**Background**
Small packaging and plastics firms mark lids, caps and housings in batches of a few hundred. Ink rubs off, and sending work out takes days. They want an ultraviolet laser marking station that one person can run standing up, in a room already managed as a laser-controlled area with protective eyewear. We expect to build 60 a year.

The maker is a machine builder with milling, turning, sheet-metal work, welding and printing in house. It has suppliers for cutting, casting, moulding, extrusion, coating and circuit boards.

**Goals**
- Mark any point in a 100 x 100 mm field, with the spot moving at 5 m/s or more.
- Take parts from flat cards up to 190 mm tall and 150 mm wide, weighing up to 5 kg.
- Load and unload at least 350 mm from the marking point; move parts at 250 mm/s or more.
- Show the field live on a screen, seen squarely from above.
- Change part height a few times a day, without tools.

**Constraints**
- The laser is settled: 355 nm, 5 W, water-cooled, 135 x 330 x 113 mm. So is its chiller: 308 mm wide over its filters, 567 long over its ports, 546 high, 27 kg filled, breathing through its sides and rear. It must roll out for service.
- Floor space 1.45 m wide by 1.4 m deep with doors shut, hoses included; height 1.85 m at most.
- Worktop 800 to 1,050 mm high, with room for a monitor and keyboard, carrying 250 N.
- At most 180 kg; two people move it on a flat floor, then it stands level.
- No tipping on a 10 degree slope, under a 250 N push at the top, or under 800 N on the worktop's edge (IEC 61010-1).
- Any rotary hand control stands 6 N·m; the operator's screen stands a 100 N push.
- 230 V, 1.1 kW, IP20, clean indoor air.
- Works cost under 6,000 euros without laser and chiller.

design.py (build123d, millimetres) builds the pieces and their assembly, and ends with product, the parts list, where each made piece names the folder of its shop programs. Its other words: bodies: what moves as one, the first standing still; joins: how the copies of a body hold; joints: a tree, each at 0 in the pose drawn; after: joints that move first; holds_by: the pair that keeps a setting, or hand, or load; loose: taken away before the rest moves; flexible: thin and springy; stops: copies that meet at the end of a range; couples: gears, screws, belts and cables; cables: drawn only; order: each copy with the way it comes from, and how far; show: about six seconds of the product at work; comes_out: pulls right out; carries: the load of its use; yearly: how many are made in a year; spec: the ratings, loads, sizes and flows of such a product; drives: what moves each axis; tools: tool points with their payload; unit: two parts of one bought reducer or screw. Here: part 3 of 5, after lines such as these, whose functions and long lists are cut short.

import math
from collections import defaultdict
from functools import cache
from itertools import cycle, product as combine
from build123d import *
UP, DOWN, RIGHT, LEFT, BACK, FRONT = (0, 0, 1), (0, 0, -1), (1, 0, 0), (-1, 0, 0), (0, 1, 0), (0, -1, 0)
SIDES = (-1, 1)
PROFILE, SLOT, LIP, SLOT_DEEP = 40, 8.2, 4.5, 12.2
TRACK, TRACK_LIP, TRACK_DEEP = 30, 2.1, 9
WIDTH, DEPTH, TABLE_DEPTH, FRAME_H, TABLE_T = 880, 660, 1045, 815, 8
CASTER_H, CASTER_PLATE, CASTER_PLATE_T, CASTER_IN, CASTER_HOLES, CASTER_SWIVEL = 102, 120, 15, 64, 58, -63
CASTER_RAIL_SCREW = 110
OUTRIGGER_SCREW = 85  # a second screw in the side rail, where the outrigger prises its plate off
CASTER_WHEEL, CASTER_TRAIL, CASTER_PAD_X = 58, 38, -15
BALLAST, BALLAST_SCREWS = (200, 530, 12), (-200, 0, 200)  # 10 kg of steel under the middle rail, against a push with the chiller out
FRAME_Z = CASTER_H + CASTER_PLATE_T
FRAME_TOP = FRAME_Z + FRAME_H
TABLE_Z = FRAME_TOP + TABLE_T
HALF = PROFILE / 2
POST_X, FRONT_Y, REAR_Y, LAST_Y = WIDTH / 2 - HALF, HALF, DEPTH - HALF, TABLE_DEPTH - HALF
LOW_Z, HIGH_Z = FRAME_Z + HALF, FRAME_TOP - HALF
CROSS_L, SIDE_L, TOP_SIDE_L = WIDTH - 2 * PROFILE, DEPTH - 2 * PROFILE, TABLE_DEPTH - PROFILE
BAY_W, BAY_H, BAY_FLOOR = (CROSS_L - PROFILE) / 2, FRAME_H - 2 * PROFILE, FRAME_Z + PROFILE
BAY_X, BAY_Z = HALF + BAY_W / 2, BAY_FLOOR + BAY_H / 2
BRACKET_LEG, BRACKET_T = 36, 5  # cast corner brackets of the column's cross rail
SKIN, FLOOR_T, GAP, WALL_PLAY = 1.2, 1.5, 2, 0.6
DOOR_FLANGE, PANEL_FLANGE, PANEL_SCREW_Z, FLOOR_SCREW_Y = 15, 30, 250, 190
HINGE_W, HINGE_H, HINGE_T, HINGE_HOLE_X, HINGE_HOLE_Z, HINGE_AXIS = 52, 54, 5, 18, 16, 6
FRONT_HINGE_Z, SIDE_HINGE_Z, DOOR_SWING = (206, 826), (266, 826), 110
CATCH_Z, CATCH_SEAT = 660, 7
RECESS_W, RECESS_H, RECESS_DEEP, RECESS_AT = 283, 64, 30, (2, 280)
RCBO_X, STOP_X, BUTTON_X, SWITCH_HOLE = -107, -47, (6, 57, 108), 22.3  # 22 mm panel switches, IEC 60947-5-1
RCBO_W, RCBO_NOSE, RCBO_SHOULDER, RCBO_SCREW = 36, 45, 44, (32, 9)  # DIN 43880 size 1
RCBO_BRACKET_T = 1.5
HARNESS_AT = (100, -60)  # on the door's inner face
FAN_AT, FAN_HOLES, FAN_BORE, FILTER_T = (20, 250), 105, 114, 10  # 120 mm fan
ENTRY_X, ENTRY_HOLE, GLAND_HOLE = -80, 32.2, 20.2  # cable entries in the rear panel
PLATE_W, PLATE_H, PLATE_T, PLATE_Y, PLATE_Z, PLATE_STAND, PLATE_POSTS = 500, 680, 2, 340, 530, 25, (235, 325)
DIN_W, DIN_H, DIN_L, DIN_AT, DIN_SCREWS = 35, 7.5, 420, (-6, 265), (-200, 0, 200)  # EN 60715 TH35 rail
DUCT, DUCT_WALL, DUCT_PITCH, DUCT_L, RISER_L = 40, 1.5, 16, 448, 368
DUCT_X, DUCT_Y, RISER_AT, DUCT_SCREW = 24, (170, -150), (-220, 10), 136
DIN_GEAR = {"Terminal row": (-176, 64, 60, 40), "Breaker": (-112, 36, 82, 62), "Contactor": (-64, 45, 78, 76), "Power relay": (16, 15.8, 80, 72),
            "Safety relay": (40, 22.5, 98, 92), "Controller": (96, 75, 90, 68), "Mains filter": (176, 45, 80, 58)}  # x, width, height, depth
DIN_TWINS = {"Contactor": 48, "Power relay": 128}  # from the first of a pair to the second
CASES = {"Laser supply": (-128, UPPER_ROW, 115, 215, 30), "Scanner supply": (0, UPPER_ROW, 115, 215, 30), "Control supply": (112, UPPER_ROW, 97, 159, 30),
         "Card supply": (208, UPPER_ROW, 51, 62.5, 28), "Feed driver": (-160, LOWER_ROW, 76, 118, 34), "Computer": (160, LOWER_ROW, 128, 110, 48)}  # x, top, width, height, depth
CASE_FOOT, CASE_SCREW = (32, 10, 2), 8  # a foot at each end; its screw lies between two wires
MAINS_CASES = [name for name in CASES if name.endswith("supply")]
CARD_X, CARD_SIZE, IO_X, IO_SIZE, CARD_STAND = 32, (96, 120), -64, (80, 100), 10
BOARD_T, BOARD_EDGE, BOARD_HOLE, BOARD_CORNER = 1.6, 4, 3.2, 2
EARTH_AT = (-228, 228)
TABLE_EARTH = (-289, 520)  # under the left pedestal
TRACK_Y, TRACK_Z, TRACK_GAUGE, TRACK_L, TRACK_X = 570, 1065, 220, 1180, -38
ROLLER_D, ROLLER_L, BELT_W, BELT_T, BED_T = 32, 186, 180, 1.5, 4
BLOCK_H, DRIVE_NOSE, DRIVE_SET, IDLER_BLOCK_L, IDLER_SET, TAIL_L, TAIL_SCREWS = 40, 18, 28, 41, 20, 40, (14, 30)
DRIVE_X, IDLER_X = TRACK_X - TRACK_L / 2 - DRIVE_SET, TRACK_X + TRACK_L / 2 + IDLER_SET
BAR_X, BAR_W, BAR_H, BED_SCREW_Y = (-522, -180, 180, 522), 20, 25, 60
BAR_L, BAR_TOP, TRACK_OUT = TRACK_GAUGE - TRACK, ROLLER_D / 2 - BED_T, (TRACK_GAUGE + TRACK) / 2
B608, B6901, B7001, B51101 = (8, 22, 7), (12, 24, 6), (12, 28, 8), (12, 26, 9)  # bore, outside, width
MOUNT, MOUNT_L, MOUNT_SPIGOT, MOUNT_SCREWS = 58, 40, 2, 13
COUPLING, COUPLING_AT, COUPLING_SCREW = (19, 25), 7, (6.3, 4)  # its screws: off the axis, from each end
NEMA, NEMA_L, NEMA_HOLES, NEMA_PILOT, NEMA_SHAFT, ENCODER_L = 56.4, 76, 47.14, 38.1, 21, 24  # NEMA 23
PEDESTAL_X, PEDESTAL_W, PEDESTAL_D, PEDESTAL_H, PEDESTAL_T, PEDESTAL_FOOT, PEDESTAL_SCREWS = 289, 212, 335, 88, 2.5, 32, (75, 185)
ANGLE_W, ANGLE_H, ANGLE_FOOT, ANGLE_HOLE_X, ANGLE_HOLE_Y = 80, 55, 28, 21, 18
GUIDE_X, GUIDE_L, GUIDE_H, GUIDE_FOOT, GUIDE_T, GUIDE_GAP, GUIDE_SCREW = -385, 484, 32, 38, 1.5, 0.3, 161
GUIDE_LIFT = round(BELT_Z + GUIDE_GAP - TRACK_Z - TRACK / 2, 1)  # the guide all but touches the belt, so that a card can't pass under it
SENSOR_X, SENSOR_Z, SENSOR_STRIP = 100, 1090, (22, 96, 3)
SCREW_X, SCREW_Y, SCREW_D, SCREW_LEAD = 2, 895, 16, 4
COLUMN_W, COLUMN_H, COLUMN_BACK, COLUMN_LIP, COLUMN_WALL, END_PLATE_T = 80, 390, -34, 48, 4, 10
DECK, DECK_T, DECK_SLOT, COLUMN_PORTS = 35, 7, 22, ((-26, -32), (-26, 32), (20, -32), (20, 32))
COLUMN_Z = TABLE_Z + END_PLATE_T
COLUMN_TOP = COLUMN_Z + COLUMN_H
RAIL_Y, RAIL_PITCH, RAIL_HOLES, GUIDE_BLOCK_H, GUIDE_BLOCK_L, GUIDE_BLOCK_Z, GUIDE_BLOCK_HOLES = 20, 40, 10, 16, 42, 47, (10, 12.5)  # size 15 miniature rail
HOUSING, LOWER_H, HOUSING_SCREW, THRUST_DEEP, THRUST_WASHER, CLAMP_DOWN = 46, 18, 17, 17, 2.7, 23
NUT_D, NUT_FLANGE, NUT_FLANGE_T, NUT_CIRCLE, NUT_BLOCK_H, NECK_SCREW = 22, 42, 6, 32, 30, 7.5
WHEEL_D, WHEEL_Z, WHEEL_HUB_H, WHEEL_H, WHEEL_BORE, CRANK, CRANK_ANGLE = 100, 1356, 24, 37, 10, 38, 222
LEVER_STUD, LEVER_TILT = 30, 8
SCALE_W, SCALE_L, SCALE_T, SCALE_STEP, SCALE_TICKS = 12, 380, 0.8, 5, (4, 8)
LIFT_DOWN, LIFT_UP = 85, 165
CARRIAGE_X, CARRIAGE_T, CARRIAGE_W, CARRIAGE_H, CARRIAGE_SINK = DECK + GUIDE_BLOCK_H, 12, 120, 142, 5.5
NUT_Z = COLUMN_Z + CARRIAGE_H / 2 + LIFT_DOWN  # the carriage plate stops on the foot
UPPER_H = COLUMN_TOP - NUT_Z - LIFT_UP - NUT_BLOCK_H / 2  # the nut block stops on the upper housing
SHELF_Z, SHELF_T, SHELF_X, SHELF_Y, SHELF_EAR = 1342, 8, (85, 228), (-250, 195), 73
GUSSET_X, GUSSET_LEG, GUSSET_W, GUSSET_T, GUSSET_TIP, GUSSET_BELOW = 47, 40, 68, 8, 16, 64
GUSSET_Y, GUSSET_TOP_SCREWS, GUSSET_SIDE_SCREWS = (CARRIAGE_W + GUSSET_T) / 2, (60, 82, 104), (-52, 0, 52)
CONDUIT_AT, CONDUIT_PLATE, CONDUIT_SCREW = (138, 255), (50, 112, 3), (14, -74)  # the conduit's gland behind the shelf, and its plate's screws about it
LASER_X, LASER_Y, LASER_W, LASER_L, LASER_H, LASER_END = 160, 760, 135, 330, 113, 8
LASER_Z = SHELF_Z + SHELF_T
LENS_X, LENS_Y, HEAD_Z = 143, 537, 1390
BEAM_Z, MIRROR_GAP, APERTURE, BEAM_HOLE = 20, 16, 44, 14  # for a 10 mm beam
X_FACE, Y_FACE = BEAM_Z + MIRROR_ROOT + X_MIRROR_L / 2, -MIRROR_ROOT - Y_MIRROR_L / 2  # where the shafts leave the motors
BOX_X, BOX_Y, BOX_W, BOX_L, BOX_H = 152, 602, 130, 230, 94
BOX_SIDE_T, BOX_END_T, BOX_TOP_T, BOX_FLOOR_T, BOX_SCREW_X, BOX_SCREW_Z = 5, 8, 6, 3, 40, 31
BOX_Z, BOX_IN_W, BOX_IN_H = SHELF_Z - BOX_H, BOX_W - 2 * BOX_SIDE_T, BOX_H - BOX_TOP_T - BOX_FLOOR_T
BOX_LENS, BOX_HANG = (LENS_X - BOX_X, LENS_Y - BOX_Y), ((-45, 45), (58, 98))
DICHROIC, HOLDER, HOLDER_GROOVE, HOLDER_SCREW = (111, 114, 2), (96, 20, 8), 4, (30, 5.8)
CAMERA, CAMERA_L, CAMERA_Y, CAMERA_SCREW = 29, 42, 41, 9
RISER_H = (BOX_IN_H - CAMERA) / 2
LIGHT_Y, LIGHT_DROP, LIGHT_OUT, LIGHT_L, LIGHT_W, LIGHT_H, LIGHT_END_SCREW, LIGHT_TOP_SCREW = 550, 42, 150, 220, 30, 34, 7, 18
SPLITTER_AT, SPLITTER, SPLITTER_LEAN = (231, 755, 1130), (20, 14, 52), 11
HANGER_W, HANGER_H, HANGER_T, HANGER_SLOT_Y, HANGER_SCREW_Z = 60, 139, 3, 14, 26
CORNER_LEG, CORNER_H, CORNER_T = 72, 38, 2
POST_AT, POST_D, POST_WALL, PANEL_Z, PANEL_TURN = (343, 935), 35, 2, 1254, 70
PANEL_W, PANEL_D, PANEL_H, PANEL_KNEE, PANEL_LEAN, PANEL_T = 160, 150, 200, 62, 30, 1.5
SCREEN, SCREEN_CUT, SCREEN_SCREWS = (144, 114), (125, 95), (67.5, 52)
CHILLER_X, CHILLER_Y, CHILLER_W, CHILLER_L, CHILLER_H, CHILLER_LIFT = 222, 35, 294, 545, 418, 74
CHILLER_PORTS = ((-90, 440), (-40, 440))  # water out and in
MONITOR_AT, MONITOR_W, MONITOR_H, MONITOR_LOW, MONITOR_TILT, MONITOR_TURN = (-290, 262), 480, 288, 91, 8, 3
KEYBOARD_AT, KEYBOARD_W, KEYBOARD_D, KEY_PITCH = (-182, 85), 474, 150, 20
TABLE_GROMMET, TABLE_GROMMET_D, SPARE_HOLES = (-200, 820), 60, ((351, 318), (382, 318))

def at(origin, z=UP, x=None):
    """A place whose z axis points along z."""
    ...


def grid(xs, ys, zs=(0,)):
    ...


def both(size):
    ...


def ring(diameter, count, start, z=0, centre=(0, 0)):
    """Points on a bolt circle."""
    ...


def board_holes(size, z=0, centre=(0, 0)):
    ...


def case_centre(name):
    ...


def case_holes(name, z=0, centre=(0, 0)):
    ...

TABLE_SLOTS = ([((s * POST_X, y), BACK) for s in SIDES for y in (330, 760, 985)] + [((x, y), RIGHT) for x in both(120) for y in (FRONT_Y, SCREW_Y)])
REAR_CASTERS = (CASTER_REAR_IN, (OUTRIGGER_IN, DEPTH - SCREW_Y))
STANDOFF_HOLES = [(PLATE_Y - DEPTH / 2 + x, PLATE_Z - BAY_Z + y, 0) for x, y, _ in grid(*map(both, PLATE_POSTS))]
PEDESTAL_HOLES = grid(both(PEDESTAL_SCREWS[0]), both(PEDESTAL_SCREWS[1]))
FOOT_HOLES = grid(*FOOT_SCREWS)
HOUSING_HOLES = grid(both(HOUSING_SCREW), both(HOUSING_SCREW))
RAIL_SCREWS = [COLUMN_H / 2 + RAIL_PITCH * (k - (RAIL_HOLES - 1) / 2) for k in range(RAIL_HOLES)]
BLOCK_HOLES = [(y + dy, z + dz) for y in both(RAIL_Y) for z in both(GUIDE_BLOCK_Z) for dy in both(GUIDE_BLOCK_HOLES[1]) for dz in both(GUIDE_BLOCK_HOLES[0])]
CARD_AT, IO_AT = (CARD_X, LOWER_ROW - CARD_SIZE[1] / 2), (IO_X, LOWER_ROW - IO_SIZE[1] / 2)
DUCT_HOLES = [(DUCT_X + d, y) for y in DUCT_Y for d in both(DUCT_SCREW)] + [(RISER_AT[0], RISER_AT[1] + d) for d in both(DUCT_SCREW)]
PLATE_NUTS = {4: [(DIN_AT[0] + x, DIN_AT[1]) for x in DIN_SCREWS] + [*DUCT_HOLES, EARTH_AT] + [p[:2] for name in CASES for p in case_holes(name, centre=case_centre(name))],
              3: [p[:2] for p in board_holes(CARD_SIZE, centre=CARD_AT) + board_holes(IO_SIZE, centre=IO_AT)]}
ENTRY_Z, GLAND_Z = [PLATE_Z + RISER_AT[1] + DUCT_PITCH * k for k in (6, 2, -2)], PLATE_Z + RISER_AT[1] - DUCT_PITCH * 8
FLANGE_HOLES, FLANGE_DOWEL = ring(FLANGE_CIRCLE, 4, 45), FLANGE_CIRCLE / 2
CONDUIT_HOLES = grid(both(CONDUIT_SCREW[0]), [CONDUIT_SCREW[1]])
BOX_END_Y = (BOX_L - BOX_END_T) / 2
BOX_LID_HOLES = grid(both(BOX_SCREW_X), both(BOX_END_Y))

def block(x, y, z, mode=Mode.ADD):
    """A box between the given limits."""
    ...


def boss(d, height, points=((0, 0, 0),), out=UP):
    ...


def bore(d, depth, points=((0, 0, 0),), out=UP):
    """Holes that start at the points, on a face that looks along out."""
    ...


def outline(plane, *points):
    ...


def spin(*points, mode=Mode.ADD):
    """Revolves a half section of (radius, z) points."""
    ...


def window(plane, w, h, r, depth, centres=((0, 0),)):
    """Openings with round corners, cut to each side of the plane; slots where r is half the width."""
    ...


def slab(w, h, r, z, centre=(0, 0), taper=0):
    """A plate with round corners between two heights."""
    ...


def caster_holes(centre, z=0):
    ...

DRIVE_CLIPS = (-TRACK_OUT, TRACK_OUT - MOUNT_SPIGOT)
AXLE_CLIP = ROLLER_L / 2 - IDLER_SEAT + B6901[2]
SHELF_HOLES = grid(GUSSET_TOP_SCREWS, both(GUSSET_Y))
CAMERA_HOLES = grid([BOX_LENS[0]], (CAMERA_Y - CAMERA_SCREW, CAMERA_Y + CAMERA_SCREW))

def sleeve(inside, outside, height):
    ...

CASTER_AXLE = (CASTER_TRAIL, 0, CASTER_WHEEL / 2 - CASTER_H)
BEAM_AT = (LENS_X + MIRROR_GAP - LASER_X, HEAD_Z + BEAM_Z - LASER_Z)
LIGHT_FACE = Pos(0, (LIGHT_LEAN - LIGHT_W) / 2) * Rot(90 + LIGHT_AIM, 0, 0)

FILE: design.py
def make_touch_panel():
    with BuildPart() as panel:
        slab(*SCREEN, 4, (0, 6))
        slab(SCREEN_CUT[0] - 1, SCREEN_CUT[1] - 1, 2, (-28, 0))
        block(both(58), both(44), (5, 6), Mode.SUBTRACT)
        bore(3, 5.2, grid(*map(both, SCREEN_SCREWS)), DOWN)
    return panel.part


def pane(w, h, z):
    with BuildPart() as glass:
        block(both(w / 2), both(h / 2), z)
    return glass.part


# ---------------------------------------------------------------- chiller, about the bay floor under the middle of its front

CHILLER_TOP = CHILLER_LIFT + CHILLER_H
CHILLER_DECK = CHILLER_LIFT + 1.5
TANK_Y, FILLER = 160, (-6, 216)


def make_chiller_case():
    half = CHILLER_W / 2
    with BuildPart() as case:
        block(both(half), (0, CHILLER_L), (CHILLER_LIFT, CHILLER_TOP))
        fillet(case.edges().filter_by(Axis.Y).group_by(Axis.Z)[-1], 3)
        block(both(half - 1.5), (1.5, CHILLER_L - 1.5), (CHILLER_DECK, CHILLER_TOP - 1.5), Mode.SUBTRACT)
        for s in SIDES:
            block((s * half, s * (half + 7)), (70, 400), (130, 450))  # air filters
            window(Plane.YZ.offset(s * half), 290, 8, 1, 8, [(235, 160 + 20 * k) for k in range(14)])
            boss(8, 1.5, grid([s * half], (22, CHILLER_L - 22), (100, 275, 455)), (s, 0, 0))
        window(Plane.XZ.offset(-CHILLER_L), 200, 12, 1, 2, [(0, 150 + 20 * k) for k in range(11)])
        boss(16, 22, [(x, CHILLER_L, z) for x, z in CHILLER_PORTS], BACK)
        block((70, 120), (CHILLER_L, CHILLER_L + 6), (420, 455))  # mains inlet and alarm socket
        boss(8, 1.5, [(0, 12, CHILLER_TOP)])
    return case.part


def make_chiller_handle():
    half = [(112, 0), (112, 32), (90, 54), (0, 54), (0, 32), (70, 32), (80, 22), (80, 0)]
    with BuildPart() as handle:
        extrude(outline(Plane.XZ, *half), amount=13, both=True)
        mirror(about=Plane.YZ)
        fillet([e for e in handle.edges().filter_by(Axis.Y) if e.center().Z > 1 and abs(e.center().X) > 1], 9)
    return handle.part


def make_chiller_cap():
    with BuildPart() as cap:
        spin((0, 0), (19, 0), (19, 12), (23, 12), (23, 36), (21, 38), (0, 38))
    return cap.part


def make_chiller_display():
    with BuildPart() as display:
        slab(107, 54, 2, (0, 2))
        block((-42, 4), (-8, 16), (1.5, 2), Mode.SUBTRACT)
    return display.part


def make_chiller_keys():
    with BuildPart() as keys:
        block((17, 52), both(25.5), (2, 2.5))
        with Locations((34, 0, 3)), GridLocations(15, 15, 2, 3):
            Box(8, 8, 1.6)
    return keys.part


def make_chiller_switch():
    with BuildPart() as switch:
        slab(25, 34, 1.5, (0, 2))
        extrude(outline(Plane.YZ, (-13, 2), (13, 2), (13, 3), (0, 4), (-13, 7)), amount=9, both=True)
    return switch.part


def make_chiller_fork():
    with BuildPart() as fork:
        extrude(outline(Plane.YZ, (-22, CHILLER_LIFT), (-20, 30), (-4, 16), (10, 18), (42, 30), (40, 46), (28, 54), (26, CHILLER_LIFT)), amount=17, both=True)
        bore(56, 24, [(12, -2, 25)], RIGHT)
        boss(8, 34, [(-17, -2, 25)], RIGHT)
        block((17, 44), (-4, 16), (24, 62))  # brake pedal
    return fork.part


def make_chiller_wheel():
    with BuildPart() as wheel:
        Cylinder(25, 20)
        fillet(wheel.edges().filter_by(GeomType.CIRCLE), 4)
        Hole(4.03)
    return wheel.part


def make_chiller_tank():
    """The insulated 6 litre tank with its evaporator, and the filler's neck."""
    with BuildPart() as tank:
        boss(220, 260, [(0, TANK_Y, CHILLER_DECK)])
        boss(36, CHILLER_H - 263, [(*FILLER, CHILLER_DECK + 260)])
    return tank.part


def make_chiller_compressor():
    with BuildPart() as compressor:
        spin((0, 0), (66, 0), (66, 5), (52, 8), (52, 175), (44, 198), (24, 210), (0, 214))
        boss(36, 110, [(66, 0, 70)])
    return compressor.part


def make_chiller_pump():
    with BuildPart() as pump:
        block(both(28), both(40), (0, 8))
        boss(58, 95, [(0, -45, 35)], BACK)
        boss(16, 40, [(0, -30, 55)])
    return pump.part


def make_chiller_condenser():
    with BuildPart() as coil:
        block(both(125), both(22), (0, 290))
        with Locations((0, -22, 145)), GridLocations(10, 0, 24, 1):
            Box(5, 12, 270, mode=Mode.SUBTRACT)
        boss(50, 14, [(0, 22, 160)], BACK)
    return coil.part


def make_chiller_pipes():
    """From the pump and the tank to the two ports, the return through the flow sensor."""
    (out_x, z), (in_x, _), rear = *CHILLER_PORTS, CHILLER_L - 1.5
    with BuildPart() as pipes:
        for x, y, low in ((out_x, 330, CHILLER_DECK + 95), (in_x, TANK_Y, CHILLER_DECK + 260)):
            boss(16, z - low + 8, [(x, y, low)])
            boss(14, rear - y, [(x, y, z)], BACK)
        boss(40, 30, [(in_x, 460, z - 12)])
    return pipes.part


# ---------------------------------------------------------------- monitor, keyboard and mouse

MONITOR_FACE = at((0, -48, MONITOR_LOW), FRONT, RIGHT) * Rot(-MONITOR_TILT, 0, 0) * Pos(0, MONITOR_H / 2, 0)


def make_monitor():
    with BuildPart() as shell:
        slab(MONITOR_W, MONITOR_H, 5, (-14, 0))
        slab(MONITOR_W - 60, MONITOR_H - 50, 45, (-14, -36), taper=50)
        block(both(MONITOR_W / 2 - 16), (21 - MONITOR_H / 2, MONITOR_H / 2 - 17), (-3, 0), Mode.SUBTRACT)
        with Locations((MONITOR_W / 2 - 48, 9 - MONITOR_H / 2, 0)), GridLocations(14, 0, 5, 1):
            Box(9, 3, 1.6)
    with BuildPart() as monitor:
        spin((0, 0), (88, 0), (88, 6), (80, 9), (24, 14), (0, 14))
        slab(28, 20, 7, (10, MONITOR_LOW + 90), (0, 0))
        add(shell.part.moved(MONITOR_FACE))
    return monitor.part


def make_keyboard():
    half, deep, slope = KEYBOARD_W / 2, KEYBOARD_D / 2, 4
    rows = [(2.9, [1, -1, 1, 1, 1, 1, -0.5, 1, 1, 1, 1, -0.5, 1, 1, 1, 1, -0.4, 1, 1, 1]), (1.6, [1] * 13 + [2, -0.4, 1, 1, 1, -0.4, 1, 1, 1, 1]),
            (0.6, [1.5] + [1] * 12 + [1.5, -0.4, 1, 1, 1, -0.4, 1, 1, 1, 1]), (-0.4, [1.75] + [1] * 11 + [2.25, -3.8, 1, 1, 1, 1]),
            (-1.4, [2.25] + [1] * 10 + [2.75, -1.4, 1, -1.4, 1, 1, 1, 1]), (-2.4, [1.25] * 3 + [6.25] + [1.25] * 4 + [-0.4, 1, 1, 1, -0.4, 2, 1, 1])]  # key widths; gaps are negative
    with BuildPart() as keyboard:
        slab(2 * half, 2 * deep, 6, (0, 30))
        deck = Plane(Pos(0, 0, 16) * Rot(slope, 0, 0))
        split(bisect_by=deck, keep=Keep.BOTTOM)
        with BuildSketch(deck):
            for y, widths in rows:
                x = -11.4
                for w in widths:
                    if w > 0:
                        with Locations(((x + w / 2) * KEY_PITCH, (y - 0.25) * KEY_PITCH)):
                            Rectangle(w * KEY_PITCH - 3.5, KEY_PITCH - 3.5)
                    x += abs(w)
        extrude(amount=6)
    return keyboard.part


def make_mouse():
    with BuildPart() as mouse:
        for z, w, length, y in ((0, 28, 50, 0), (9, 32, 55, 0), (19, 31, 51, -2), (28, 24, 39, -6), (34, 14, 22, -9), (36.5, 4, 7, -11)):
            with BuildSketch(Plane.XY.offset(z)):
                with Locations((0, y)):
                    Ellipse(w, length)
        loft()
        boss(18, 6, [(-3, 28, 23)], RIGHT)
    return mouse.part


def make_earth_lug():
    with BuildPart() as lug:
        add(sleeve(4.3, 8, 0.8))
        block(both(2), (-10, -3), (0, 0.8))
        boss(5, 9, [(0, -9, 2.5)], FRONT)
    return lug.part


def make_earth_stud():
    with BuildPart() as stud:
        boss(5.5, 0.8)
        boss(4, 10)
    return stud.part


def make_harness_clamp():
    with BuildPart() as clamp:
        block(both(14), both(10), (0, 2))
        block(both(8), both(5), (0, 48))
        block(both(6.5), both(5), (2, 46.5), Mode.SUBTRACT)
    return clamp.part

# ---------------------------------------------------------------- where each copy sits, in the order of assembly

PLACES, BODIES, JOINS, SCREWS = defaultdict(list), defaultdict(list), [], {}
STANDARDS = {"Cap": "ISO4762", "Button": "ISO7380", "Sunk": "ISO10642", "Set": "ISO4026"}


def join(kind, copies, host):
    JOINS.extend([copy, host, kind] for copy in copies)


class Group:
    """Pieces that are put together on their own. Places and ways are given about the group's origin."""

    def __init__(self, name, origin=Location(), body="frame", steps=None):
        self.name, self.origin, self.body, self.steps = name, origin, body, [] if steps is None else steps

    def about(self, place, body=None):
        """The same group, about another origin."""
        return Group(self.name, self.origin * place, body or self.body, self.steps)

    def aside(self, name, place=Location(), body=None):
        """A new group within this one."""
        return Group(name, self.origin * place, body or self.body)

    def point(self, p):
        return [round(c, 3) for c in (self.origin * Pos(*p)).position]

    def way(self, v):
        return [round(c, 4) for c in ((self.origin * Pos(*v)).position - self.origin.position).normalized()]

    def lay(self, piece, *places, body=None):
        """Adds copies of a piece and gives their names."""
        first = len(PLACES[piece]) + 1
        PLACES[piece] += [self.origin * p for p in places or [Location()]]
        copies = [f"{piece}-{k}" for k in range(first, len(PLACES[piece]) + 1)]
        BODIES[body or self.body] += copies
        return copies

    def step(self, copies, way=UP, travel=40, **how):
        self.steps.append({"put": copies, **({"from": self.way(way), "travel": travel} if self.steps and way else {}), **how})
        return copies

    def put(self, piece, *places, way=UP, travel=40, body=None, **how):
        return self.step(self.lay(piece, *places, body=body), way, travel, **how)

    def fit(self, group, way=UP, travel=40):
        self.steps.append({"group": group.name, "steps": group.steps})
        self.steps.append({"put": ["@" + group.name], **({"from": self.way(way), "travel": travel} if len(self.steps) > 1 else {})})

    def screws(self, kind, m, length, points, out=UP, body=None, sink=0, side=None):
        """Screws whose heads bear at the points, on a face that looks along out and lies sink deep; side: where they are brought in from."""
        piece = f"{kind} screw M{m}x{length}"
        SCREWS[piece] = f"{STANDARDS[kind]} M{m}x{length}"
        places, travel = [at(p, out) for p in points], length + sink + 2
        if side:
            return self.put(piece, *places, way=None, body=body, path=[[c * travel for c in self.way(out)], [c * PROFILE for c in self.way(side)]])
        return self.put(piece, *places, way=out, travel=travel, body=body)

    def slot_nuts(self, m, points, out, along, size=PROFILE):
        """Hammer nuts under the points of a profile's face: dropped into the slot and turned a quarter."""
        for p in points:
            place = at(p, out, along) * Pos(0, 0, -{PROFILE: LIP, TRACK: TRACK_LIP}[size])
            self.put(f"Slot nut {size} M{m}", place, way=out, travel=SLOT_DEEP + 3, turn={"at": self.point(p), "axis": self.way(out), "angle": 90})

    def bearing(self, name, place, way, inner, outer, travel=30):
        return self.step(self.lay(f"Bearing {name} inner ring", place, body=inner) + self.lay(f"Bearing {name} outer ring", place, body=outer), way, travel)

def build_frame(station):
    """The end screws are started in each member, slid into the slots, and tightened through the key holes."""
    def slide_in(piece, length, start, axis, across, way, travel, ends=(0, 1)):
        bar = station.aside(f"{piece} {len(PLACES[piece]) + 1}", at(start, axis, across))
        copy, = bar.put(piece)
        for end in ends:
            bar.screws("Button", 8, 20, [(0, 0, length + LIP if end else -LIP)], UP if end else DOWN)
        station.fit(bar, way, travel)
        return copy

    cross = lambda y, z, way, travel: slide_in("Cross rail", CROSS_L, (-CROSS_L / 2, y, z), RIGHT, BACK, way, travel)
    side = lambda x, z, way, travel: slide_in("Side rail", SIDE_L, (x, PROFILE, z), BACK, RIGHT, way, travel)
    low_front = cross(FRONT_Y, LOW_Z, UP, 0)
    side(0, LOW_Z, RIGHT, WIDTH / 2)
    low_rear = cross(REAR_Y, LOW_Z, RIGHT, WIDTH)
    dividers = [slide_in("Divider", BAY_H, (0, y, BAY_FLOOR), UP, RIGHT, RIGHT, WIDTH / 2) for y in (FRONT_Y, REAR_Y)]
    rear_posts = [slide_in("Rear post", FRAME_H - PROFILE, (x, REAR_Y, FRAME_Z), UP, RIGHT, UP, FRAME_H, [1]) for x in both(POST_X)]
    low_sides = [side(x, LOW_Z, UP, FRAME_H) for x in both(POST_X)]
    high_front, _ = [cross(y, HIGH_Z, RIGHT, WIDTH) for y in (FRONT_Y, REAR_Y)]
    side(0, HIGH_Z, RIGHT, WIDTH / 2 + PROFILE)
    high_sides = [slide_in("Top side rail", TOP_SIDE_L, (x, PROFILE, HIGH_Z), BACK, RIGHT, BACK, DEPTH, [0]) for x in both(POST_X)]
    cross(SCREW_Y, HIGH_Z, BACK, 200)
    for turn, (sx, sy) in enumerate(((-1, 1), (1, 1), (1, -1), (-1, -1))):
        corner = station.about(Pos(sx * CROSS_L / 2, SCREW_Y + sy * HALF, HIGH_Z) * Rot(0, 0, 90 * turn))
        corner.slot_nuts(6, [(0, HALF, 0)], RIGHT, BACK)
        corner.slot_nuts(6, [(HALF, 0, 0)], BACK, RIGHT)
        corner.put("Corner bracket")
        corner.screws("Button", 6, 16, [(BRACKET_T, HALF, 0)], RIGHT, sink=BRACKET_LEG)
        corner.screws("Button", 6, 16, [(HALF, BRACKET_T, 0)], BACK, sink=BRACKET_LEG)
    last = cross(LAST_Y, HIGH_Z, BACK, 60)
    front_posts = station.put("Front post", *[Pos(x, FRONT_Y, FRAME_Z) for x in both(POST_X)], travel=FRAME_H + 10)
    for rail, x in zip(high_sides, both(POST_X)):
        join("press", station.put("End cap", at((x, TABLE_DEPTH, HIGH_Z), BACK, RIGHT), way=BACK, travel=15), rail)

    def strip(host, start, out, along, length):
        join("snap", station.put(f"Slot strip {length:g}", at(start, out, along), way=out, travel=10), host)

    def between_hinges(host, x, y, out, hinges, low, high):
        ends = [low, *[z + dz for z in hinges for dz in both(HINGE_H / 2)], high]
        for a, b in zip(ends[::2], ends[1::2]):
            strip(host, (x, y, a), out, UP, b - a)

    for k, s in enumerate(SIDES):
        strip(front_posts[k], (s * POST_X, 0, FRAME_Z), FRONT, UP, FRAME_H)
        strip(front_posts[k], (s * WIDTH / 2, FRONT_Y, FRAME_Z), (s, 0, 0), UP, FRAME_H)
        strip(rear_posts[k], (s * POST_X, DEPTH, FRAME_Z), BACK, UP, FRAME_H - PROFILE)
        strip(high_sides[k], (s * WIDTH / 2, PROFILE, HIGH_Z), (s, 0, 0), BACK, TOP_SIDE_L)
        strip(low_sides[k], (s * WIDTH / 2, PROFILE, LOW_Z), (s, 0, 0), BACK, SIDE_L)
    strip(rear_posts[1], (WIDTH / 2, REAR_Y, FRAME_Z), RIGHT, UP, FRAME_H - PROFILE)
    for rail, y, z, out in ((low_front, 0, LOW_Z, FRONT), (high_front, 0, HIGH_Z, FRONT), (low_rear, DEPTH, LOW_Z, BACK), (last, TABLE_DEPTH, HIGH_Z, BACK)):
        strip(rail, (-CROSS_L / 2, y, z), out, RIGHT, CROSS_L)
    for post, divider, y in zip((front_posts[1], rear_posts[1]), dividers, (FRONT_Y, REAR_Y)):
        strip(post, (CROSS_L / 2, y, BAY_FLOOR), LEFT, UP, BAY_H)
        strip(divider, (HALF, y, BAY_FLOOR), RIGHT, UP, BAY_H)
    strip(low_front, (HALF + 1, FRONT_Y, BAY_FLOOR), UP, RIGHT, BAY_W - 2)
    between_hinges(dividers[0], 0, 0, FRONT, FRONT_HINGE_Z, BAY_FLOOR, BAY_FLOOR + BAY_H)
    between_hinges(rear_posts[0], -WIDTH / 2, REAR_Y, LEFT, SIDE_HINGE_Z, FRAME_Z, BAY_FLOOR + BAY_H)


def build_casters(station):
    for turn, (x, y) in enumerate(((-WIDTH / 2, 0), (WIDTH / 2, 0), (WIDTH / 2, DEPTH), (-WIDTH / 2, DEPTH))):
        place = Pos(x, y, FRAME_Z) * Rot(0, 0, 90 * turn)
        corner, leg = station.about(place), station.aside(f"caster {turn + 1}", place)
        centres = REAR_CASTERS if y else [(CASTER_IN, CASTER_IN)]
        lie, along_x, along_y = Location(), [CASTER_RAIL_SCREW], [CASTER_RAIL_SCREW, OUTRIGGER_SCREW] if y else [CASTER_RAIL_SCREW]
        if y and x < 0:  # turned over about the corner's diagonal
            lie, along_x, along_y, centres = at((0, 0, -CASTER_PLATE_T), DOWN, BACK), along_y, along_x, [centre[::-1] for centre in centres]
        leg.put("Rear caster plate" if y else "Caster plate", lie)
        for centre in centres:
            top = Pos(*centre, -CASTER_PLATE_T)
            swivel = leg.about(top * Rot(0, 0, CASTER_SWIVEL - 90 * turn))
            leg.step(leg.lay("Caster top", top) + swivel.lay("Caster body") + swivel.lay("Caster wheel", at(CASTER_AXLE, BACK))
                     + swivel.lay("Caster knob", Pos(CASTER_PAD_X, 0, 0)) + swivel.lay("Caster pad", Pos(CASTER_PAD_X, 0, 0)), DOWN, 10)
            leg.screws("Sunk", 6, 22, caster_holes(centre))
        corner.slot_nuts(6, grid(along_x, [HALF]), DOWN, RIGHT)
        corner.slot_nuts(6, grid([HALF], along_y), DOWN, BACK)
        station.fit(leg, Vector(x, y - DEPTH / 2, 0), 250)
        corner.screws("Sunk", 8, 35, [(HALF, HALF, -CASTER_PLATE_T)], DOWN)
        corner.screws("Sunk", 6, 25, grid(along_x, [HALF], [-CASTER_PLATE_T]), DOWN, side=(1, -1, 0))
        corner.screws("Sunk", 6, 25, grid([HALF], along_y, [-CASTER_PLATE_T]), DOWN, side=(-1, 1, 0))


def build_ballast(station):
    points, under = [(0, DEPTH / 2 + y) for y in BALLAST_SCREWS], FRAME_Z - BALLAST[2]
    station.slot_nuts(6, [(*p, FRAME_Z) for p in points], DOWN, BACK)
    station.put("Ballast plate", Pos(0, DEPTH / 2, under), way=DOWN)
    station.screws("Sunk", 6, 22, [(*p, under) for p in points], DOWN)


def fit_wall(station, panel, w, t, screw_y, travel=40):
    """Sets a panel into its opening, from outside, and screws its flanges to slot nuts."""
    opening = station.about(panel.origin)
    for s in SIDES:
        opening.slot_nuts(5, grid([s * w / 2], both(screw_y), [-HALF]), (-s, 0, 0), BACK)
    opening.fit(panel, UP, travel)
    for s in SIDES:
        opening.screws("Button", 5, 10, grid([s * ((w - WALL_PLAY) / 2 - t)], both(screw_y), [-HALF]), (-s, 0, 0))


def fit_board(group, piece, size, place, stand):
    """A board on four pillars."""
    seat_of = group.about(place)
    seat_of.put(f"Pillar {stand}", *[Pos(*p) for p in board_holes(size)], travel=8)
    seat_of.put(piece, Pos(0, 0, stand), travel=10)
    seat_of.screws("Button", 3, 6, board_holes(size, stand + BOARD_T))


def screw_earth(spot):
    """A lug on bare metal, over a toothed washer."""
    spot.put("Toothed washer M4", travel=10)
    spot.put("Earth lug", Pos(0, 0, 0.5), travel=10)
    spot.screws("Button", 4, 6, [(0, 0, 1.3)])


BACKPLATE = at((HALF - PLATE_STAND - PLATE_T, PLATE_Y, PLATE_Z), LEFT, FRONT)


def build_backplate():
    plate = Group("backplate", BACKPLATE)
    sheet, = plate.put("Backplate")
    for m, points in PLATE_NUTS.items():
        join("press", plate.put(f"Clinch nut M{m}", *[at((*p, -PLATE_T), DOWN) for p in points], way=DOWN, travel=5), sheet)
    rail, = plate.put("DIN rail", Pos(*DIN_AT))
    plate.screws("Button", 4, 6, [(DIN_AT[0] + x, DIN_AT[1], 1) for x in DIN_SCREWS])
    for name, (x, *_) in DIN_GEAR.items():
        for dx in (0, DIN_TWINS[name]) if name in DIN_TWINS else (0,):
            join("snap", plate.put(name, Pos(x + dx, DIN_AT[1], DIN_H), travel=10), rail)
    ducts = [("Duct", Pos(DUCT_X, y)) for y in DUCT_Y] + [("Riser duct", Pos(*RISER_AT) * Rot(0, 0, 90))]
    for piece, place in ducts:
        plate.put(piece, place)
    plate.screws("Button", 4, 6, [(*p, DUCT_WALL) for p in DUCT_HOLES])
    for piece, place in ducts:
        plate.put(piece + " lid", place, travel=10)
    for name in CASES:
        plate.step([copy for piece in [name] + [f"{name} cover"] * (name in MAINS_CASES) for copy in plate.lay(piece, Pos(*case_centre(name)))])
        plate.screws("Button", 4, 6, case_holes(name, CASE_FOOT[2], case_centre(name)))
    fit_board(plate, "Marking card", CARD_SIZE, Pos(*CARD_AT), CARD_STAND)
    fit_board(plate, "Input and light board", IO_SIZE, Pos(*IO_AT), CARD_STAND)
    screw_earth(plate.about(Pos(*EARTH_AT)))
    return plate


REAR_PANEL = at((-BAY_X, DEPTH, BAY_Z), BACK, LEFT)
PANEL = Pos(*POST_AT, PANEL_Z) * Rot(0, 0, PANEL_TURN)
# Where each sheet, and the frame, takes its earth wire; the lug points along -y
EARTHS = {"Bay floor-1": at((-100, 560, BAY_FLOOR), UP, BACK), "Rear panel-1": at((-100, DEPTH - SKIN, 840), FRONT, UP), "Front door-1": at((-80, SKIN, 685), BACK, LEFT),
          "Side door-1": at((SKIN - WIDTH / 2, 520, 840), RIGHT, BACK), "Panel face-1": PANEL * Pos(-64, 20, PANEL_T), "frame": at((-60, DEPTH - PROFILE, HIGH_Z), FRONT, RIGHT),
          "Partition-1": at((HALF - SKIN, 64, 820), LEFT, BACK), "Side panel-1": at((WIDTH / 2 - SKIN, 580, 200), LEFT, BACK), "Bay floor-2": at((CHILLER_X, 590, BAY_FLOOR), UP, LEFT),
          "Table-1": at((*TABLE_EARTH, FRAME_TOP), DOWN, FRONT)}


def fit_earth(group, sheet):
    """A stud, welded to the sheet and masked in coating, with its lug."""
    spot = group.about(group.origin.inverse() * EARTHS[sheet])
    join("weld", spot.put("Earth stud", travel=10), sheet)
    for piece, z in (("Earth lug", 0.8), ("Toothed washer M4", 1.6), ("Nut M4", 2.1)):
        spot.put(piece, Pos(0, 0, z), travel=12)


def earth_frame(station):
    """The hammer nut's teeth cut through the anodising."""
    spot = station.about(EARTHS["frame"])
    spot.slot_nuts(4, [(0, 0, 0)], UP, RIGHT)
    for piece, z in (("Large washer", 0), ("Earth lug", 3), ("Toothed washer M4", 3.8)):
        spot.put(piece, Pos(0, 0, z), travel=5)
    spot.screws("Cap", 4, 14, [(0, 0, 4.3)])


def build_walls(station):
    for s in SIDES:
        floor = Group(f"bay floor {s + 2}", Pos(s * BAY_X, DEPTH / 2, BAY_FLOOR))
        sheet, = floor.put("Bay floor")
        fit_earth(floor, sheet)
        fit_wall(station, floor, BAY_W, FLOOR_T, FLOOR_SCREW_Y)
    side = Group("side panel", at((WIDTH / 2, DEPTH / 2, BAY_Z), RIGHT, BACK))
    sheet, = side.put("Side panel")
    fit_earth(side, sheet)
    fit_wall(station, side, SIDE_L, SKIN, PANEL_SCREW_Z)
    partition = Group("partition", at((HALF, DEPTH / 2, BAY_Z), RIGHT, BACK))
    sheet, = partition.put("Partition")
    fit_earth(partition, sheet)
    join("press", partition.put("Clinch standoff M5", *[at(p, DOWN) for p in STANDOFF_HOLES], travel=PLATE_STAND + 2), sheet)
    fit_wall(station, partition, SIDE_L, SKIN, PANEL_SCREW_Z)

    rear = Group("rear panel", REAR_PANEL)
    sheet, = rear.put("Rear panel")
    fan = rear.about(Pos(*FAN_AT))
    fan.step(fan.lay("Fan frame", at((0, 0, -SKIN), DOWN, RIGHT)) + fan.lay("Fan impeller", at((0, 0, -SKIN - 4), DOWN, RIGHT)), DOWN)
    fan.put("Fan filter")
    fan.screws("Button", 4, 40, grid(both(FAN_HOLES / 2), both(FAN_HOLES / 2), [FILTER_T]))
    fan.put("Nut M4", *[at(p, DOWN) for p in grid(both(FAN_HOLES / 2), both(FAN_HOLES / 2), [-SKIN - 25])], way=DOWN, travel=8)
    for gland, lock_nut, heights in (("Entry gland", "Entry nut", ENTRY_Z), ("Cable gland", "Gland nut", [GLAND_Z])):
        rear.put(gland, *[Pos(-BAY_X - ENTRY_X, z - BAY_Z) for z in heights], travel=12)
        rear.put(lock_nut, *[at((-BAY_X - ENTRY_X, z - BAY_Z, -SKIN), DOWN) for z in heights], way=DOWN, travel=12)
    fit_earth(rear, sheet)
    fit_wall(station, rear, BAY_W, SKIN, PANEL_SCREW_Z)

    station.fit(build_backplate(), LEFT, WIDTH / 2 + 20)
    station.about(BACKPLATE).screws("Button", 5, 10, grid(*map(both, PLATE_POSTS)))


def fit_switch(group, bezel, cap, t):
    """A panel switch at the group's origin, in a sheet of thickness t."""
    group.step(group.lay(bezel) + group.lay(cap), UP, 16)
    group.put("Contact block", Pos(0, 0, -t), way=DOWN, travel=16)


def build_switch_tray(door):
    """The origin lies in the middle of the tray's floor."""
    pan = door.about(Pos(*RECESS_AT, -RECESS_DEEP))
    join("weld", pan.put("Switch tray", at((0, 0, -SKIN), DOWN, RIGHT), way=DOWN), "Front door-1")
    fit_switch(pan.about(Pos(STOP_X, 0)), "Stop bezel", "Stop head", SKIN)
    for x, kind in zip(BUTTON_X, ("Green", "Latching", "Latching")):  # start, scanner, laser
        fit_switch(pan.about(Pos(x, 0)), f"{kind} bezel", f"{kind} cap", SKIN)
    breaker = pan.aside("main switch", Pos(RCBO_X, 0, -SKIN - RCBO_SHOULDER))
    bracket, = breaker.put("Main switch bracket")
    join("press", breaker.put("Clinch nut M3", *[at(p, DOWN) for p in grid([RCBO_SCREW[0]], both(RCBO_SCREW[1]), [RCBO_SHOULDER - RCBO_BRACKET_T])], way=DOWN, travel=5), bracket)
    unit = breaker.step(breaker.lay("Main switch") + breaker.lay("Main switch toggle", Pos(0, 0, RCBO_SHOULDER + 17)), UP, 70)
    join("snap", unit[:1], bracket)
    pan.fit(breaker, DOWN)
    pan.screws("Button", 3, 6, grid([RCBO_X + RCBO_SCREW[0]], both(RCBO_SCREW[1])))
    join("glue", door.put("Harness clamp", at((*HARNESS_AT, -SKIN), DOWN, RIGHT), way=DOWN, travel=10), "Front door-1")


FRONT_DOOR, SIDE_DOOR = at((-BAY_X, 0, BAY_Z), FRONT, RIGHT), at((-WIDTH / 2, DEPTH / 2, BAY_Z), LEFT, FRONT)
FRONT_PIN, SIDE_PIN = (-HINGE_HOLE_X, -HINGE_AXIS, BAY_Z), (-WIDTH / 2 - HINGE_AXIS, REAR_Y - HINGE_HOLE_X, BAY_Z)


def build_door(station, piece, place, opening, hinge_side, hinge_z, pull_in, catch):
    body = piece.lower()
    leaf, frame = Group(body, place, body), station.about(place)
    sheet, = leaf.put(piece)
    fit_earth(leaf, sheet)
    if piece == "Front door":
        build_switch_tray(leaf)
    pull = Pos(-hinge_side * (opening / 2 - pull_in), 0) * Rot(0, 0, 90 - 90 * hinge_side)
    join("snap", leaf.step(leaf.lay("Pull cup", pull) + leaf.lay("Pull bezel", pull), UP, 22)[:1], sheet)
    hinges = [Pos(hinge_side * (opening / 2 + HALF - HINGE_HOLE_X), z - BAY_Z) * Rot(0, 0, 90 - 90 * hinge_side) for z in hinge_z]
    for hinge in hinges:
        on_door = leaf.about(hinge)
        join("press", on_door.put("Clinch nut M5", *[at(p, DOWN) for p in grid([-HINGE_HOLE_X], both(HINGE_HOLE_Z), [-SKIN])], way=DOWN, travel=5), sheet)
        on_door.step(on_door.lay("Hinge door leaf") + on_door.lay("Hinge frame leaf", body="frame"), UP, 10)
        on_door.screws("Sunk", 5, 10, grid([-HINGE_HOLE_X], both(HINGE_HOLE_Z), [HINGE_T]))
        frame.about(hinge).slot_nuts(5, grid([HINGE_HOLE_X], both(HINGE_HOLE_Z)), UP, BACK)
    post = station.about(catch)
    post.slot_nuts(5, [(0, 0, 0)], UP, BACK)
    post.put("Door catch", travel=10)
    post.screws("Cap", 5, 16, [(0, 0, CATCH_SEAT)], sink=HALF)
    frame.fit(leaf, UP, 100)
    for hinge in hinges:
        frame.about(hinge).screws("Sunk", 5, 16, grid([HINGE_HOLE_X], both(HINGE_HOLE_Z), [HINGE_T]))


def build_table(station):
    for p, along in TABLE_SLOTS:
        station.slot_nuts(6, [(*p, FRAME_TOP)], UP, along)
    table, = station.put("Table", Pos(0, 0, TABLE_Z))
    station.screws("Sunk", 6, 18, [(*p, TABLE_Z) for p, _ in TABLE_SLOTS])
    station.screws("Sunk", 8, 20, grid(both(POST_X), [FRONT_Y], [TABLE_Z]))
    join("snap", station.put("Table grommet", Pos(*TABLE_GROMMET, TABLE_Z), travel=20), table)
    screw_earth(station.about(EARTHS[table]))


def build_drive_end(conveyor):
    end = conveyor.aside("drive end", Pos(-TRACK_L / 2, 0))
    shaft = end.about(at((-DRIVE_SET, 0, 0), BACK, RIGHT))
    (front, rear), motor = DRIVE_CLIPS, TRACK_OUT + MOUNT_L
    block_copy, = end.put("Rear drive block", Pos(0, TRACK_GAUGE / 2))
    rings = shaft.bearing("608", Pos(0, 0, rear - B608[2]), UP, "feed roller", "frame")
    join("press", rings[1:], block_copy)
    shaft.put("Motor mount", at((0, 0, TRACK_OUT), UP, LEFT))
    shaft.screws("Cap", 4, 35, grid(both(MOUNT_SCREWS), both(MOUNT_SCREWS), [BAR_L / 2 + 5]), DOWN)
    roller, = shaft.put("Drive roller", way=DOWN, travel=80, body="feed roller")
    join("press", rings[:1], roller)
    join("snap", shaft.put("Circlip 8", Pos(0, 0, rear), travel=50, body="feed roller"), roller)
    block_copy, = end.put("Front drive block", Pos(0, -TRACK_GAUGE / 2), way=FRONT)
    rings = shaft.bearing("608", Pos(0, 0, front), DOWN, "feed roller", "frame")
    join("press", rings[:1], roller)
    join("press", rings[1:], block_copy)
    join("snap", shaft.put("Circlip 8", at((0, 0, front), DOWN), way=DOWN, travel=10, body="feed roller"), roller)
    coupling = shaft.put("Coupling", at((0, 0, TRACK_OUT + COUPLING_AT), UP, LEFT), body="feed roller")
    stepper = at((0, 0, motor), DOWN, RIGHT)
    shaft.step(shaft.lay("Feed motor", stepper) + shaft.lay("Feed motor shaft", stepper, body="feed roller"), UP, 30)
    join("clamp", coupling, roller)
    join("clamp", coupling, "Feed motor shaft-1")
    shaft.screws("Cap", 5, 16, grid(both(NEMA_HOLES / 2), both(NEMA_HOLES / 2), [motor + 5]))
    return end


def fit_idler(conveyor):
    """The roller goes from the side into the slack belt; then its blocks slide onto the axle, and their screws draw the belt taut."""
    end, shaft = conveyor.about(Pos(TRACK_L / 2, 0)), conveyor.aside("idler roller", at((TRACK_L / 2 + IDLER_SET, 0, 0), BACK, RIGHT))
    roller, = shaft.put("Idler roller", body="idler")
    axle, = shaft.put("Idler axle", travel=2 * TRACK_OUT)
    for s in SIDES:
        rings = shaft.bearing("6901", at((0, 0, s * (AXLE_CLIP - B6901[2])), (0, 0, s)), (0, 0, s), "frame", "idler", 45)
        join("press", rings[1:], roller)
        join("snap", shaft.put("Circlip 12", at((0, 0, s * AXLE_CLIP), (0, 0, s)), way=(0, 0, s)), axle)
    conveyor.fit(shaft, FRONT, 2 * TRACK_OUT + 10)
    conveyor.slot_nuts(5, tail_screws(1, -TRACK / 2), DOWN, RIGHT, TRACK)
    for s in SIDES:
        end.put("Idler block", Pos(0, s * TRACK_GAUGE / 2), way=(0, s, 0))
    conveyor.screws("Button", 5, 12, tail_screws(1, -BLOCK_H / 2), DOWN)
    end.put("Toothed washer M5", *[at(p, RIGHT) for p in grid([IDLER_BLOCK_L], both(TRACK_GAUGE / 2))], way=RIGHT, travel=5)
    end.screws("Cap", 5, 30, grid([IDLER_BLOCK_L + 0.6], both(TRACK_GAUGE / 2)), RIGHT)


def tail_screws(end, z):
    return grid([end * (TRACK_L / 2 - x) for x in TAIL_SCREWS], both(TRACK_GAUGE / 2), [z])


def build_conveyor(station):
    conveyor = Group("conveyor", Pos(TRACK_X, TRACK_Y, TRACK_Z))
    conveyor.put("Track bar", *[Pos(x, 0) for x in BAR_X])
    for s in SIDES:
        conveyor.put("Track rail", at((0, s * TRACK_GAUGE / 2, 0), RIGHT, BACK), way=(0, s, 0))
        conveyor.screws("Cap", 4, 30, grid(BAR_X, [s * (TRACK_OUT - TRACK_DEEP)]), (0, s, 0))
    conveyor.put("Belt bed", Pos(0, 0, ROLLER_D / 2))
    conveyor.screws("Sunk", 4, 12, grid(BAR_X, both(BED_SCREW_Y), [ROLLER_D / 2]))
    conveyor.slot_nuts(5, tail_screws(-1, -TRACK / 2), DOWN, RIGHT, TRACK)
    conveyor.fit(build_drive_end(conveyor), LEFT, TAIL_L + 10)
    conveyor.screws("Button", 5, 12, tail_screws(-1, -BLOCK_H / 2), DOWN)
    # Without the idler and its blocks the frame's girth is 2,525, and the endless belt of 2,556 slips over it from the front
    conveyor.put("Belt", Pos((DRIVE_X + IDLER_X) / 2 - TRACK_X, 0), way=None, in_place="wound")
    fit_idler(conveyor)

    guide = conveyor.about(Pos(GUIDE_X - TRACK_X, -TRACK_GAUGE / 2, TRACK / 2))
    guide.slot_nuts(5, grid(both(GUIDE_SCREW), [0]), UP, RIGHT, TRACK)
    guide.put("Guide spacer", *[Pos(x, 0) for x in both(GUIDE_SCREW)], travel=10)
    guide.put("Part guide", Pos(0, 0, GUIDE_LIFT))
    guide.screws("Cap", 5, 10, grid(both(GUIDE_SCREW), [0], [GUIDE_LIFT + GUIDE_T]))
    eye = conveyor.about(at((SENSOR_X - TRACK_X, -TRACK_OUT, SENSOR_Z - TRACK_Z), FRONT, RIGHT))
    eye.slot_nuts(5, [(0, TRACK_Z - SENSOR_Z, 0)], UP, RIGHT, TRACK)
    eye.put("Sensor strip", travel=10)
    eye.screws("Button", 5, 10, [(0, TRACK_Z - SENSOR_Z, SENSOR_STRIP[2])])
    eye.put("Part sensor", Pos(0, 0, SENSOR_STRIP[2]), travel=20)
    eye.put("Thin nut M6", at((0, 0, 0), DOWN, RIGHT), way=DOWN, travel=18)

    feet = [(x, y, PEDESTAL_H - PEDESTAL_T) for x, y, _ in grid(both(ANGLE_HOLE_X), both(TRACK_OUT + ANGLE_HOLE_Y))]
    angles = []
    for k, x in enumerate(both(PEDESTAL_X)):
        stand = Group(f"pedestal {k + 1}", Pos(x, TRACK_Y, TABLE_Z))
        sheet, = stand.put("Pedestal")
        join("press", stand.put("Clinch nut M5", *[at(p, DOWN) for p in feet], way=DOWN, travel=5), sheet)
        station.fit(stand, UP, 20)
        station.about(stand.origin).screws("Cap", 6, 10, [(a, b, PEDESTAL_T) for a, b, _ in PEDESTAL_HOLES])
        angles += [stand.origin * Rot(0, 0, turn) * Pos(0, TRACK_OUT, PEDESTAL_H) for turn in (0, 180)]
    height = TRACK_Z - TABLE_Z - PEDESTAL_H
    for place in angles:
        angle = conveyor.about(conveyor.origin.inverse() * place)
        angle.slot_nuts(5, grid(both(ANGLE_HOLE_X), [0], [height]), BACK, RIGHT, TRACK)
        angle.put("Track angle", way=BACK, travel=10)
        angle.screws("Button", 5, 10, grid(both(ANGLE_HOLE_X), [PEDESTAL_T], [height]), BACK)
    station.fit(conveyor, UP, 40)
    for place in angles:
        station.about(place).screws("Cap", 5, 8, grid(both(ANGLE_HOLE_X), [ANGLE_HOLE_Y], [PEDESTAL_T]))


LIFT = Pos(SCREW_X, SCREW_Y)
LEVER_AT = (-B6901[0] / 2 - LEVER_STUD, 0, COLUMN_TOP - CLAMP_DOWN)


def build_lift_screw(column):
    spindle = column.aside("lift screw")
    turned = Pos(0, 0, COLUMN_Z + LOWER_H) * Rot(0, 0, CRANK_ANGLE)
    flange = NUT_Z - NUT_BLOCK_H / 2
    screw, _ = spindle.step(spindle.lay("Lift screw", turned, body="handwheel") + spindle.lay("Lift nut", Pos(0, 0, flange), body="carriage"))
    spindle.put("Nut block", Pos(0, 0, NUT_Z), travel=COLUMN_H, body="carriage")
    spindle.screws("Cap", 4, 14, ring(NUT_CIRCLE, 4, 45, flange - NUT_FLANGE_T), DOWN, "carriage")
    housing = spindle.aside("upper housing")
    copy, = housing.put("Upper housing", Pos(0, 0, COLUMN_TOP))
    join("press", housing.bearing("7001", Pos(0, 0, COLUMN_TOP - UPPER_H), DOWN, "handwheel", "frame", 10)[1:], copy)  # the inner ring slides on, and is preloaded by the lock nut
    spindle.fit(housing, UP, 100)
    join("press", spindle.bearing("6901", Pos(0, 0, COLUMN_Z + LOWER_H - B6901[2]), DOWN, "handwheel", "frame", 15)[:1], screw)  # the outer ring slides in the lower housing
    race = COLUMN_TOP - THRUST_DEEP
    spindle.step(spindle.lay("Thrust race", Pos(0, 0, race)) + spindle.lay("Thrust washer", Pos(0, 0, race + B51101[2] - THRUST_WASHER), body="handwheel"), UP, 70)
    spindle.put("Lock nut", Pos(0, 0, race + B51101[2]), travel=60, body="handwheel")
    return spindle


def build_column(station):
    column = Group("column", LIFT)
    post, = column.put("Column", Pos(0, 0, COLUMN_Z))
    join("glue", column.put("Height scale", at((COLUMN_LIP - 2 - SCALE_W / 2, -COLUMN_W / 2, COLUMN_Z + COLUMN_H / 2), FRONT, RIGHT), way=FRONT, travel=5), post)
    column.put("Lift rail", *[at((DECK, y, COLUMN_Z + COLUMN_H / 2), RIGHT, UP) for y in both(RAIL_Y)], way=RIGHT, travel=20)
    column.screws("Cap", 3, 12, grid([DECK + 5.5], both(RAIL_Y), [COLUMN_Z + z for z in RAIL_SCREWS]), RIGHT)
    column.fit(build_lift_screw(column), UP, COLUMN_H + 10)
    for s in SIDES:
        column.put("Lift block", *[at((DECK, y, NUT_Z + s * GUIDE_BLOCK_Z), RIGHT, UP) for y in both(RAIL_Y)], way=(0, 0, s), travel=COLUMN_H - LIFT_UP, body="carriage")
    top = COLUMN_TOP + END_PLATE_T
    column.put("Column cap", Pos(0, 0, top), travel=50)
    column.screws("Sunk", 6, 25, [(*p, top) for p in COLUMN_PORTS])
    column.screws("Sunk", 4, 20, [(x, y, top) for x, y, _ in HOUSING_HOLES])
    foot = column.aside("column foot")
    foot.put("Column foot", Pos(0, 0, TABLE_Z))
    foot.put("Lower housing", Pos(0, 0, COLUMN_Z), travel=10)
    foot.screws("Sunk", 4, 20, [(x, y, TABLE_Z) for x, y, _ in HOUSING_HOLES[::3]], DOWN)
    column.fit(foot, DOWN, LOWER_H + 10)
    column.screws("Sunk", 6, 25, [(*p, TABLE_Z) for p in COLUMN_PORTS], DOWN)
    wheel = column.about(Pos(0, 0, WHEEL_Z) * Rot(0, 0, CRANK_ANGLE), "handwheel")
    wheel.put("Wheel key", Pos(WHEEL_BORE / 2 - 1.8, 0, 11), way=RIGHT, travel=10)
    wheel.step(wheel.lay("Handwheel") + wheel.lay("Crank handle", Pos(CRANK, 0, WHEEL_H)), UP, 30)
    wheel.put("Large washer", Pos(0, 0, WHEEL_HUB_H), travel=20)
    wheel.put("Toothed washer M4", Pos(0, 0, WHEEL_HUB_H + 3), travel=20)
    wheel.screws("Cap", 4, 12, [(0, 0, WHEEL_HUB_H + 3.5)])
    arm = (0, math.cos(math.radians(LEVER_TILT)), math.sin(math.radians(LEVER_TILT)))
    column.put("Clamp lever", at(LEVER_AT, LEFT, arm), way=LEFT, travel=LEVER_STUD + 2, body="clamp lever")

    plate = column.about(Pos(CARRIAGE_X, 0, NUT_Z), "carriage")
    plate.put("Carriage plate", way=RIGHT, travel=20)
    plate.screws("Cap", 3, 10, [(CARRIAGE_T - CARRIAGE_SINK, y, z) for y, z in BLOCK_HOLES], RIGHT)
    plate.screws("Cap", 6, 20, grid([CARRIAGE_T - CARRIAGE_SINK - 1], [0], both(NECK_SCREW)), RIGHT)
    for s in SIDES:
        plate.put("Gusset", Pos(-CARRIAGE_X, s * GUSSET_Y), way=(0, s, 0), travel=10)
        plate.screws("Cap", 5, 20, grid([CARRIAGE_T / 2], [s * (GUSSET_Y + GUSSET_T / 2)], GUSSET_SIDE_SCREWS), (0, s, 0))
    station.fit(column, UP, 20)
    station.about(LIFT).put("Washer M8", *[Pos(x, y, COLUMN_Z) for x, y, _ in FOOT_HOLES], travel=5)
    station.about(LIFT).screws("Cap", 8, 20, [(x, y, COLUMN_Z + 1.6) for x, y, _ in FOOT_HOLES])
    shelf = station.about(LIFT * Pos(0, 0, LASER_Z), "carriage")
    shelf.put("Laser shelf", way=RIGHT, travel=60)
    shelf.screws("Sunk", 4, 16, SHELF_HOLES)
    entry, t = shelf.about(Pos(*CONDUIT_AT, -SHELF_T)), CONDUIT_PLATE[2]
    entry.put("Conduit plate", way=DOWN, travel=10)
    entry.screws("Button", 4, 10, [(x, y, -t) for x, y, _ in CONDUIT_HOLES], DOWN)
    entry.put("Entry gland", at((0, 0, -t), DOWN), way=DOWN, travel=12)
    entry.put("Entry nut", travel=12)

def build_camera_box(station):
    box = Group("camera box", Pos(BOX_X, BOX_Y, BOX_Z), "carriage")
    middle, inner = BOX_FLOOR_T + BOX_IN_H / 2, BOX_IN_W / 2
    for s in SIDES:
        side = box.aside(f"box side {s + 2}")
        side.put("Box side", at((s * inner + (BOX_SIDE_T if s > 0 else 0), 0, middle), RIGHT, BACK))
        holder = side.about(at((s * inner, BOX_LENS[1], middle), (-s, 0, 0), (0, -s, -s)))
        holder.put("Mirror holder", travel=10)
        holder.screws("Sunk", 3, 12, grid(both(HOLDER_SCREW[0]), [HOLDER_SCREW[1]], [HOLDER[2]]))
        box.fit(side, (s, 0, 0), 20)
        if s < 0:
            box.put("Box front", Pos(0, -BOX_END_Y, middle), way=FRONT, travel=20)
            box.put("Box rear", Pos(0, BOX_END_Y, middle), way=BACK, travel=20)
            join("glue", box.put("Dichroic mirror", at((0, BOX_LENS[1], middle), (0, -1, 1), RIGHT), way=RIGHT, travel=BOX_W), "Mirror holder-1")
        box.screws("Button", 3, 12, grid([s * BOX_W / 2], both(BOX_END_Y), (middle - BOX_SCREW_Z, middle + BOX_SCREW_Z)), (s, 0, 0))
    floor = box.aside("box floor")
    floor.put("Box floor")
    floor.put("Camera riser", Pos(BOX_LENS[0], CAMERA_Y, BOX_FLOOR_T), travel=10)
    floor.put("Camera", Pos(BOX_LENS[0], CAMERA_Y, BOX_FLOOR_T + RISER_H), travel=10)
    floor.screws("Cap", 3, 35, CAMERA_HOLES, DOWN)
    box.fit(floor, DOWN, 70)
    box.screws("Button", 3, 10, BOX_LID_HOLES, DOWN)
    box.put("Box top", Pos(0, 0, BOX_H), travel=10)
    box.screws("Sunk", 3, 12, [(x, y, BOX_H) for x, y, _ in BOX_LID_HOLES])

    lights = box.aside("lights", Pos(0, LIGHT_Y - BOX_Y))
    level, end = -LIGHT_DROP - LIGHT_H / 2, LIGHT_L / 2
    for turn in range(4):
        bar = lights.about(Rot(0, 0, 90 * turn) * Pos(0, LIGHT_OUT, level))
        JOINS.append([*bar.step(bar.lay("Bar light") + bar.lay("Light window", LIGHT_FACE)), "glue"])
    for turn in range(4):
        corner = lights.about(Rot(0, 0, 90 * turn) * Pos(end, end, level))
        corner.put("Light corner")
        corner.screws("Button", 3, 8, grid([CORNER_T], [LIGHT_OUT - end], both(LIGHT_END_SCREW)), RIGHT)
        corner.screws("Button", 3, 8, grid([LIGHT_OUT - end], [CORNER_T], both(LIGHT_END_SCREW)), BACK)
    hangers = [Rot(0, 0, turn) * Pos(BOX_W / 2, 0) for turn in (0, 180)]
    for place in hangers:
        lights.about(place).put("Light hanger", travel=10)
        lights.about(place).screws("Cap", 4, 8, grid([LIGHT_OUT - BOX_W / 2], both(LIGHT_TOP_SCREW), [HANGER_T - LIGHT_DROP]))
    box.fit(lights, DOWN, HANGER_H + 10)
    for place in hangers:
        slots = box.about(Pos(0, LIGHT_Y - BOX_Y) * place * at((HANGER_T, 0, HANGER_SCREW_Z), RIGHT, BACK))
        slots.put("Washer M4", *[Pos(x, 0) for x in both(HANGER_SLOT_Y)], travel=5)
        slots.screws("Cap", 4, 8, grid(both(HANGER_SLOT_Y), [0], [0.8]))
    station.fit(box, FRONT, 120)
    station.screws("Sunk", 5, 14, [(BOX_X + x, BOX_Y + y, LASER_Z) for x, y, _ in grid(*BOX_HANG)], body="carriage")


LASER, HEAD = Pos(LASER_X, LASER_Y, LASER_Z), Pos(LENS_X, LENS_Y, HEAD_Z)
X_GALVO, Y_GALVO = at((MIRROR_GAP, 0, X_FACE), DOWN, (-1, 1, 0)), at((0, Y_FACE, BEAM_Z), BACK, (-1, 0, 1))
TUBE = at((BEAM_AT[0], 0, BEAM_AT[1]), FRONT, RIGHT)
SPLITTER_TOP = Pos(*SPLITTER_AT) * Rot(0, SPLITTER_LEAN, 0)


def screw_flange(tube, z, out):
    for s in SIDES:
        tube.screws("Cap", 3, 12, [(x, y, z) for x, y, _ in FLANGE_HOLES if s * x > 0], out, side=(s, 0, 0))
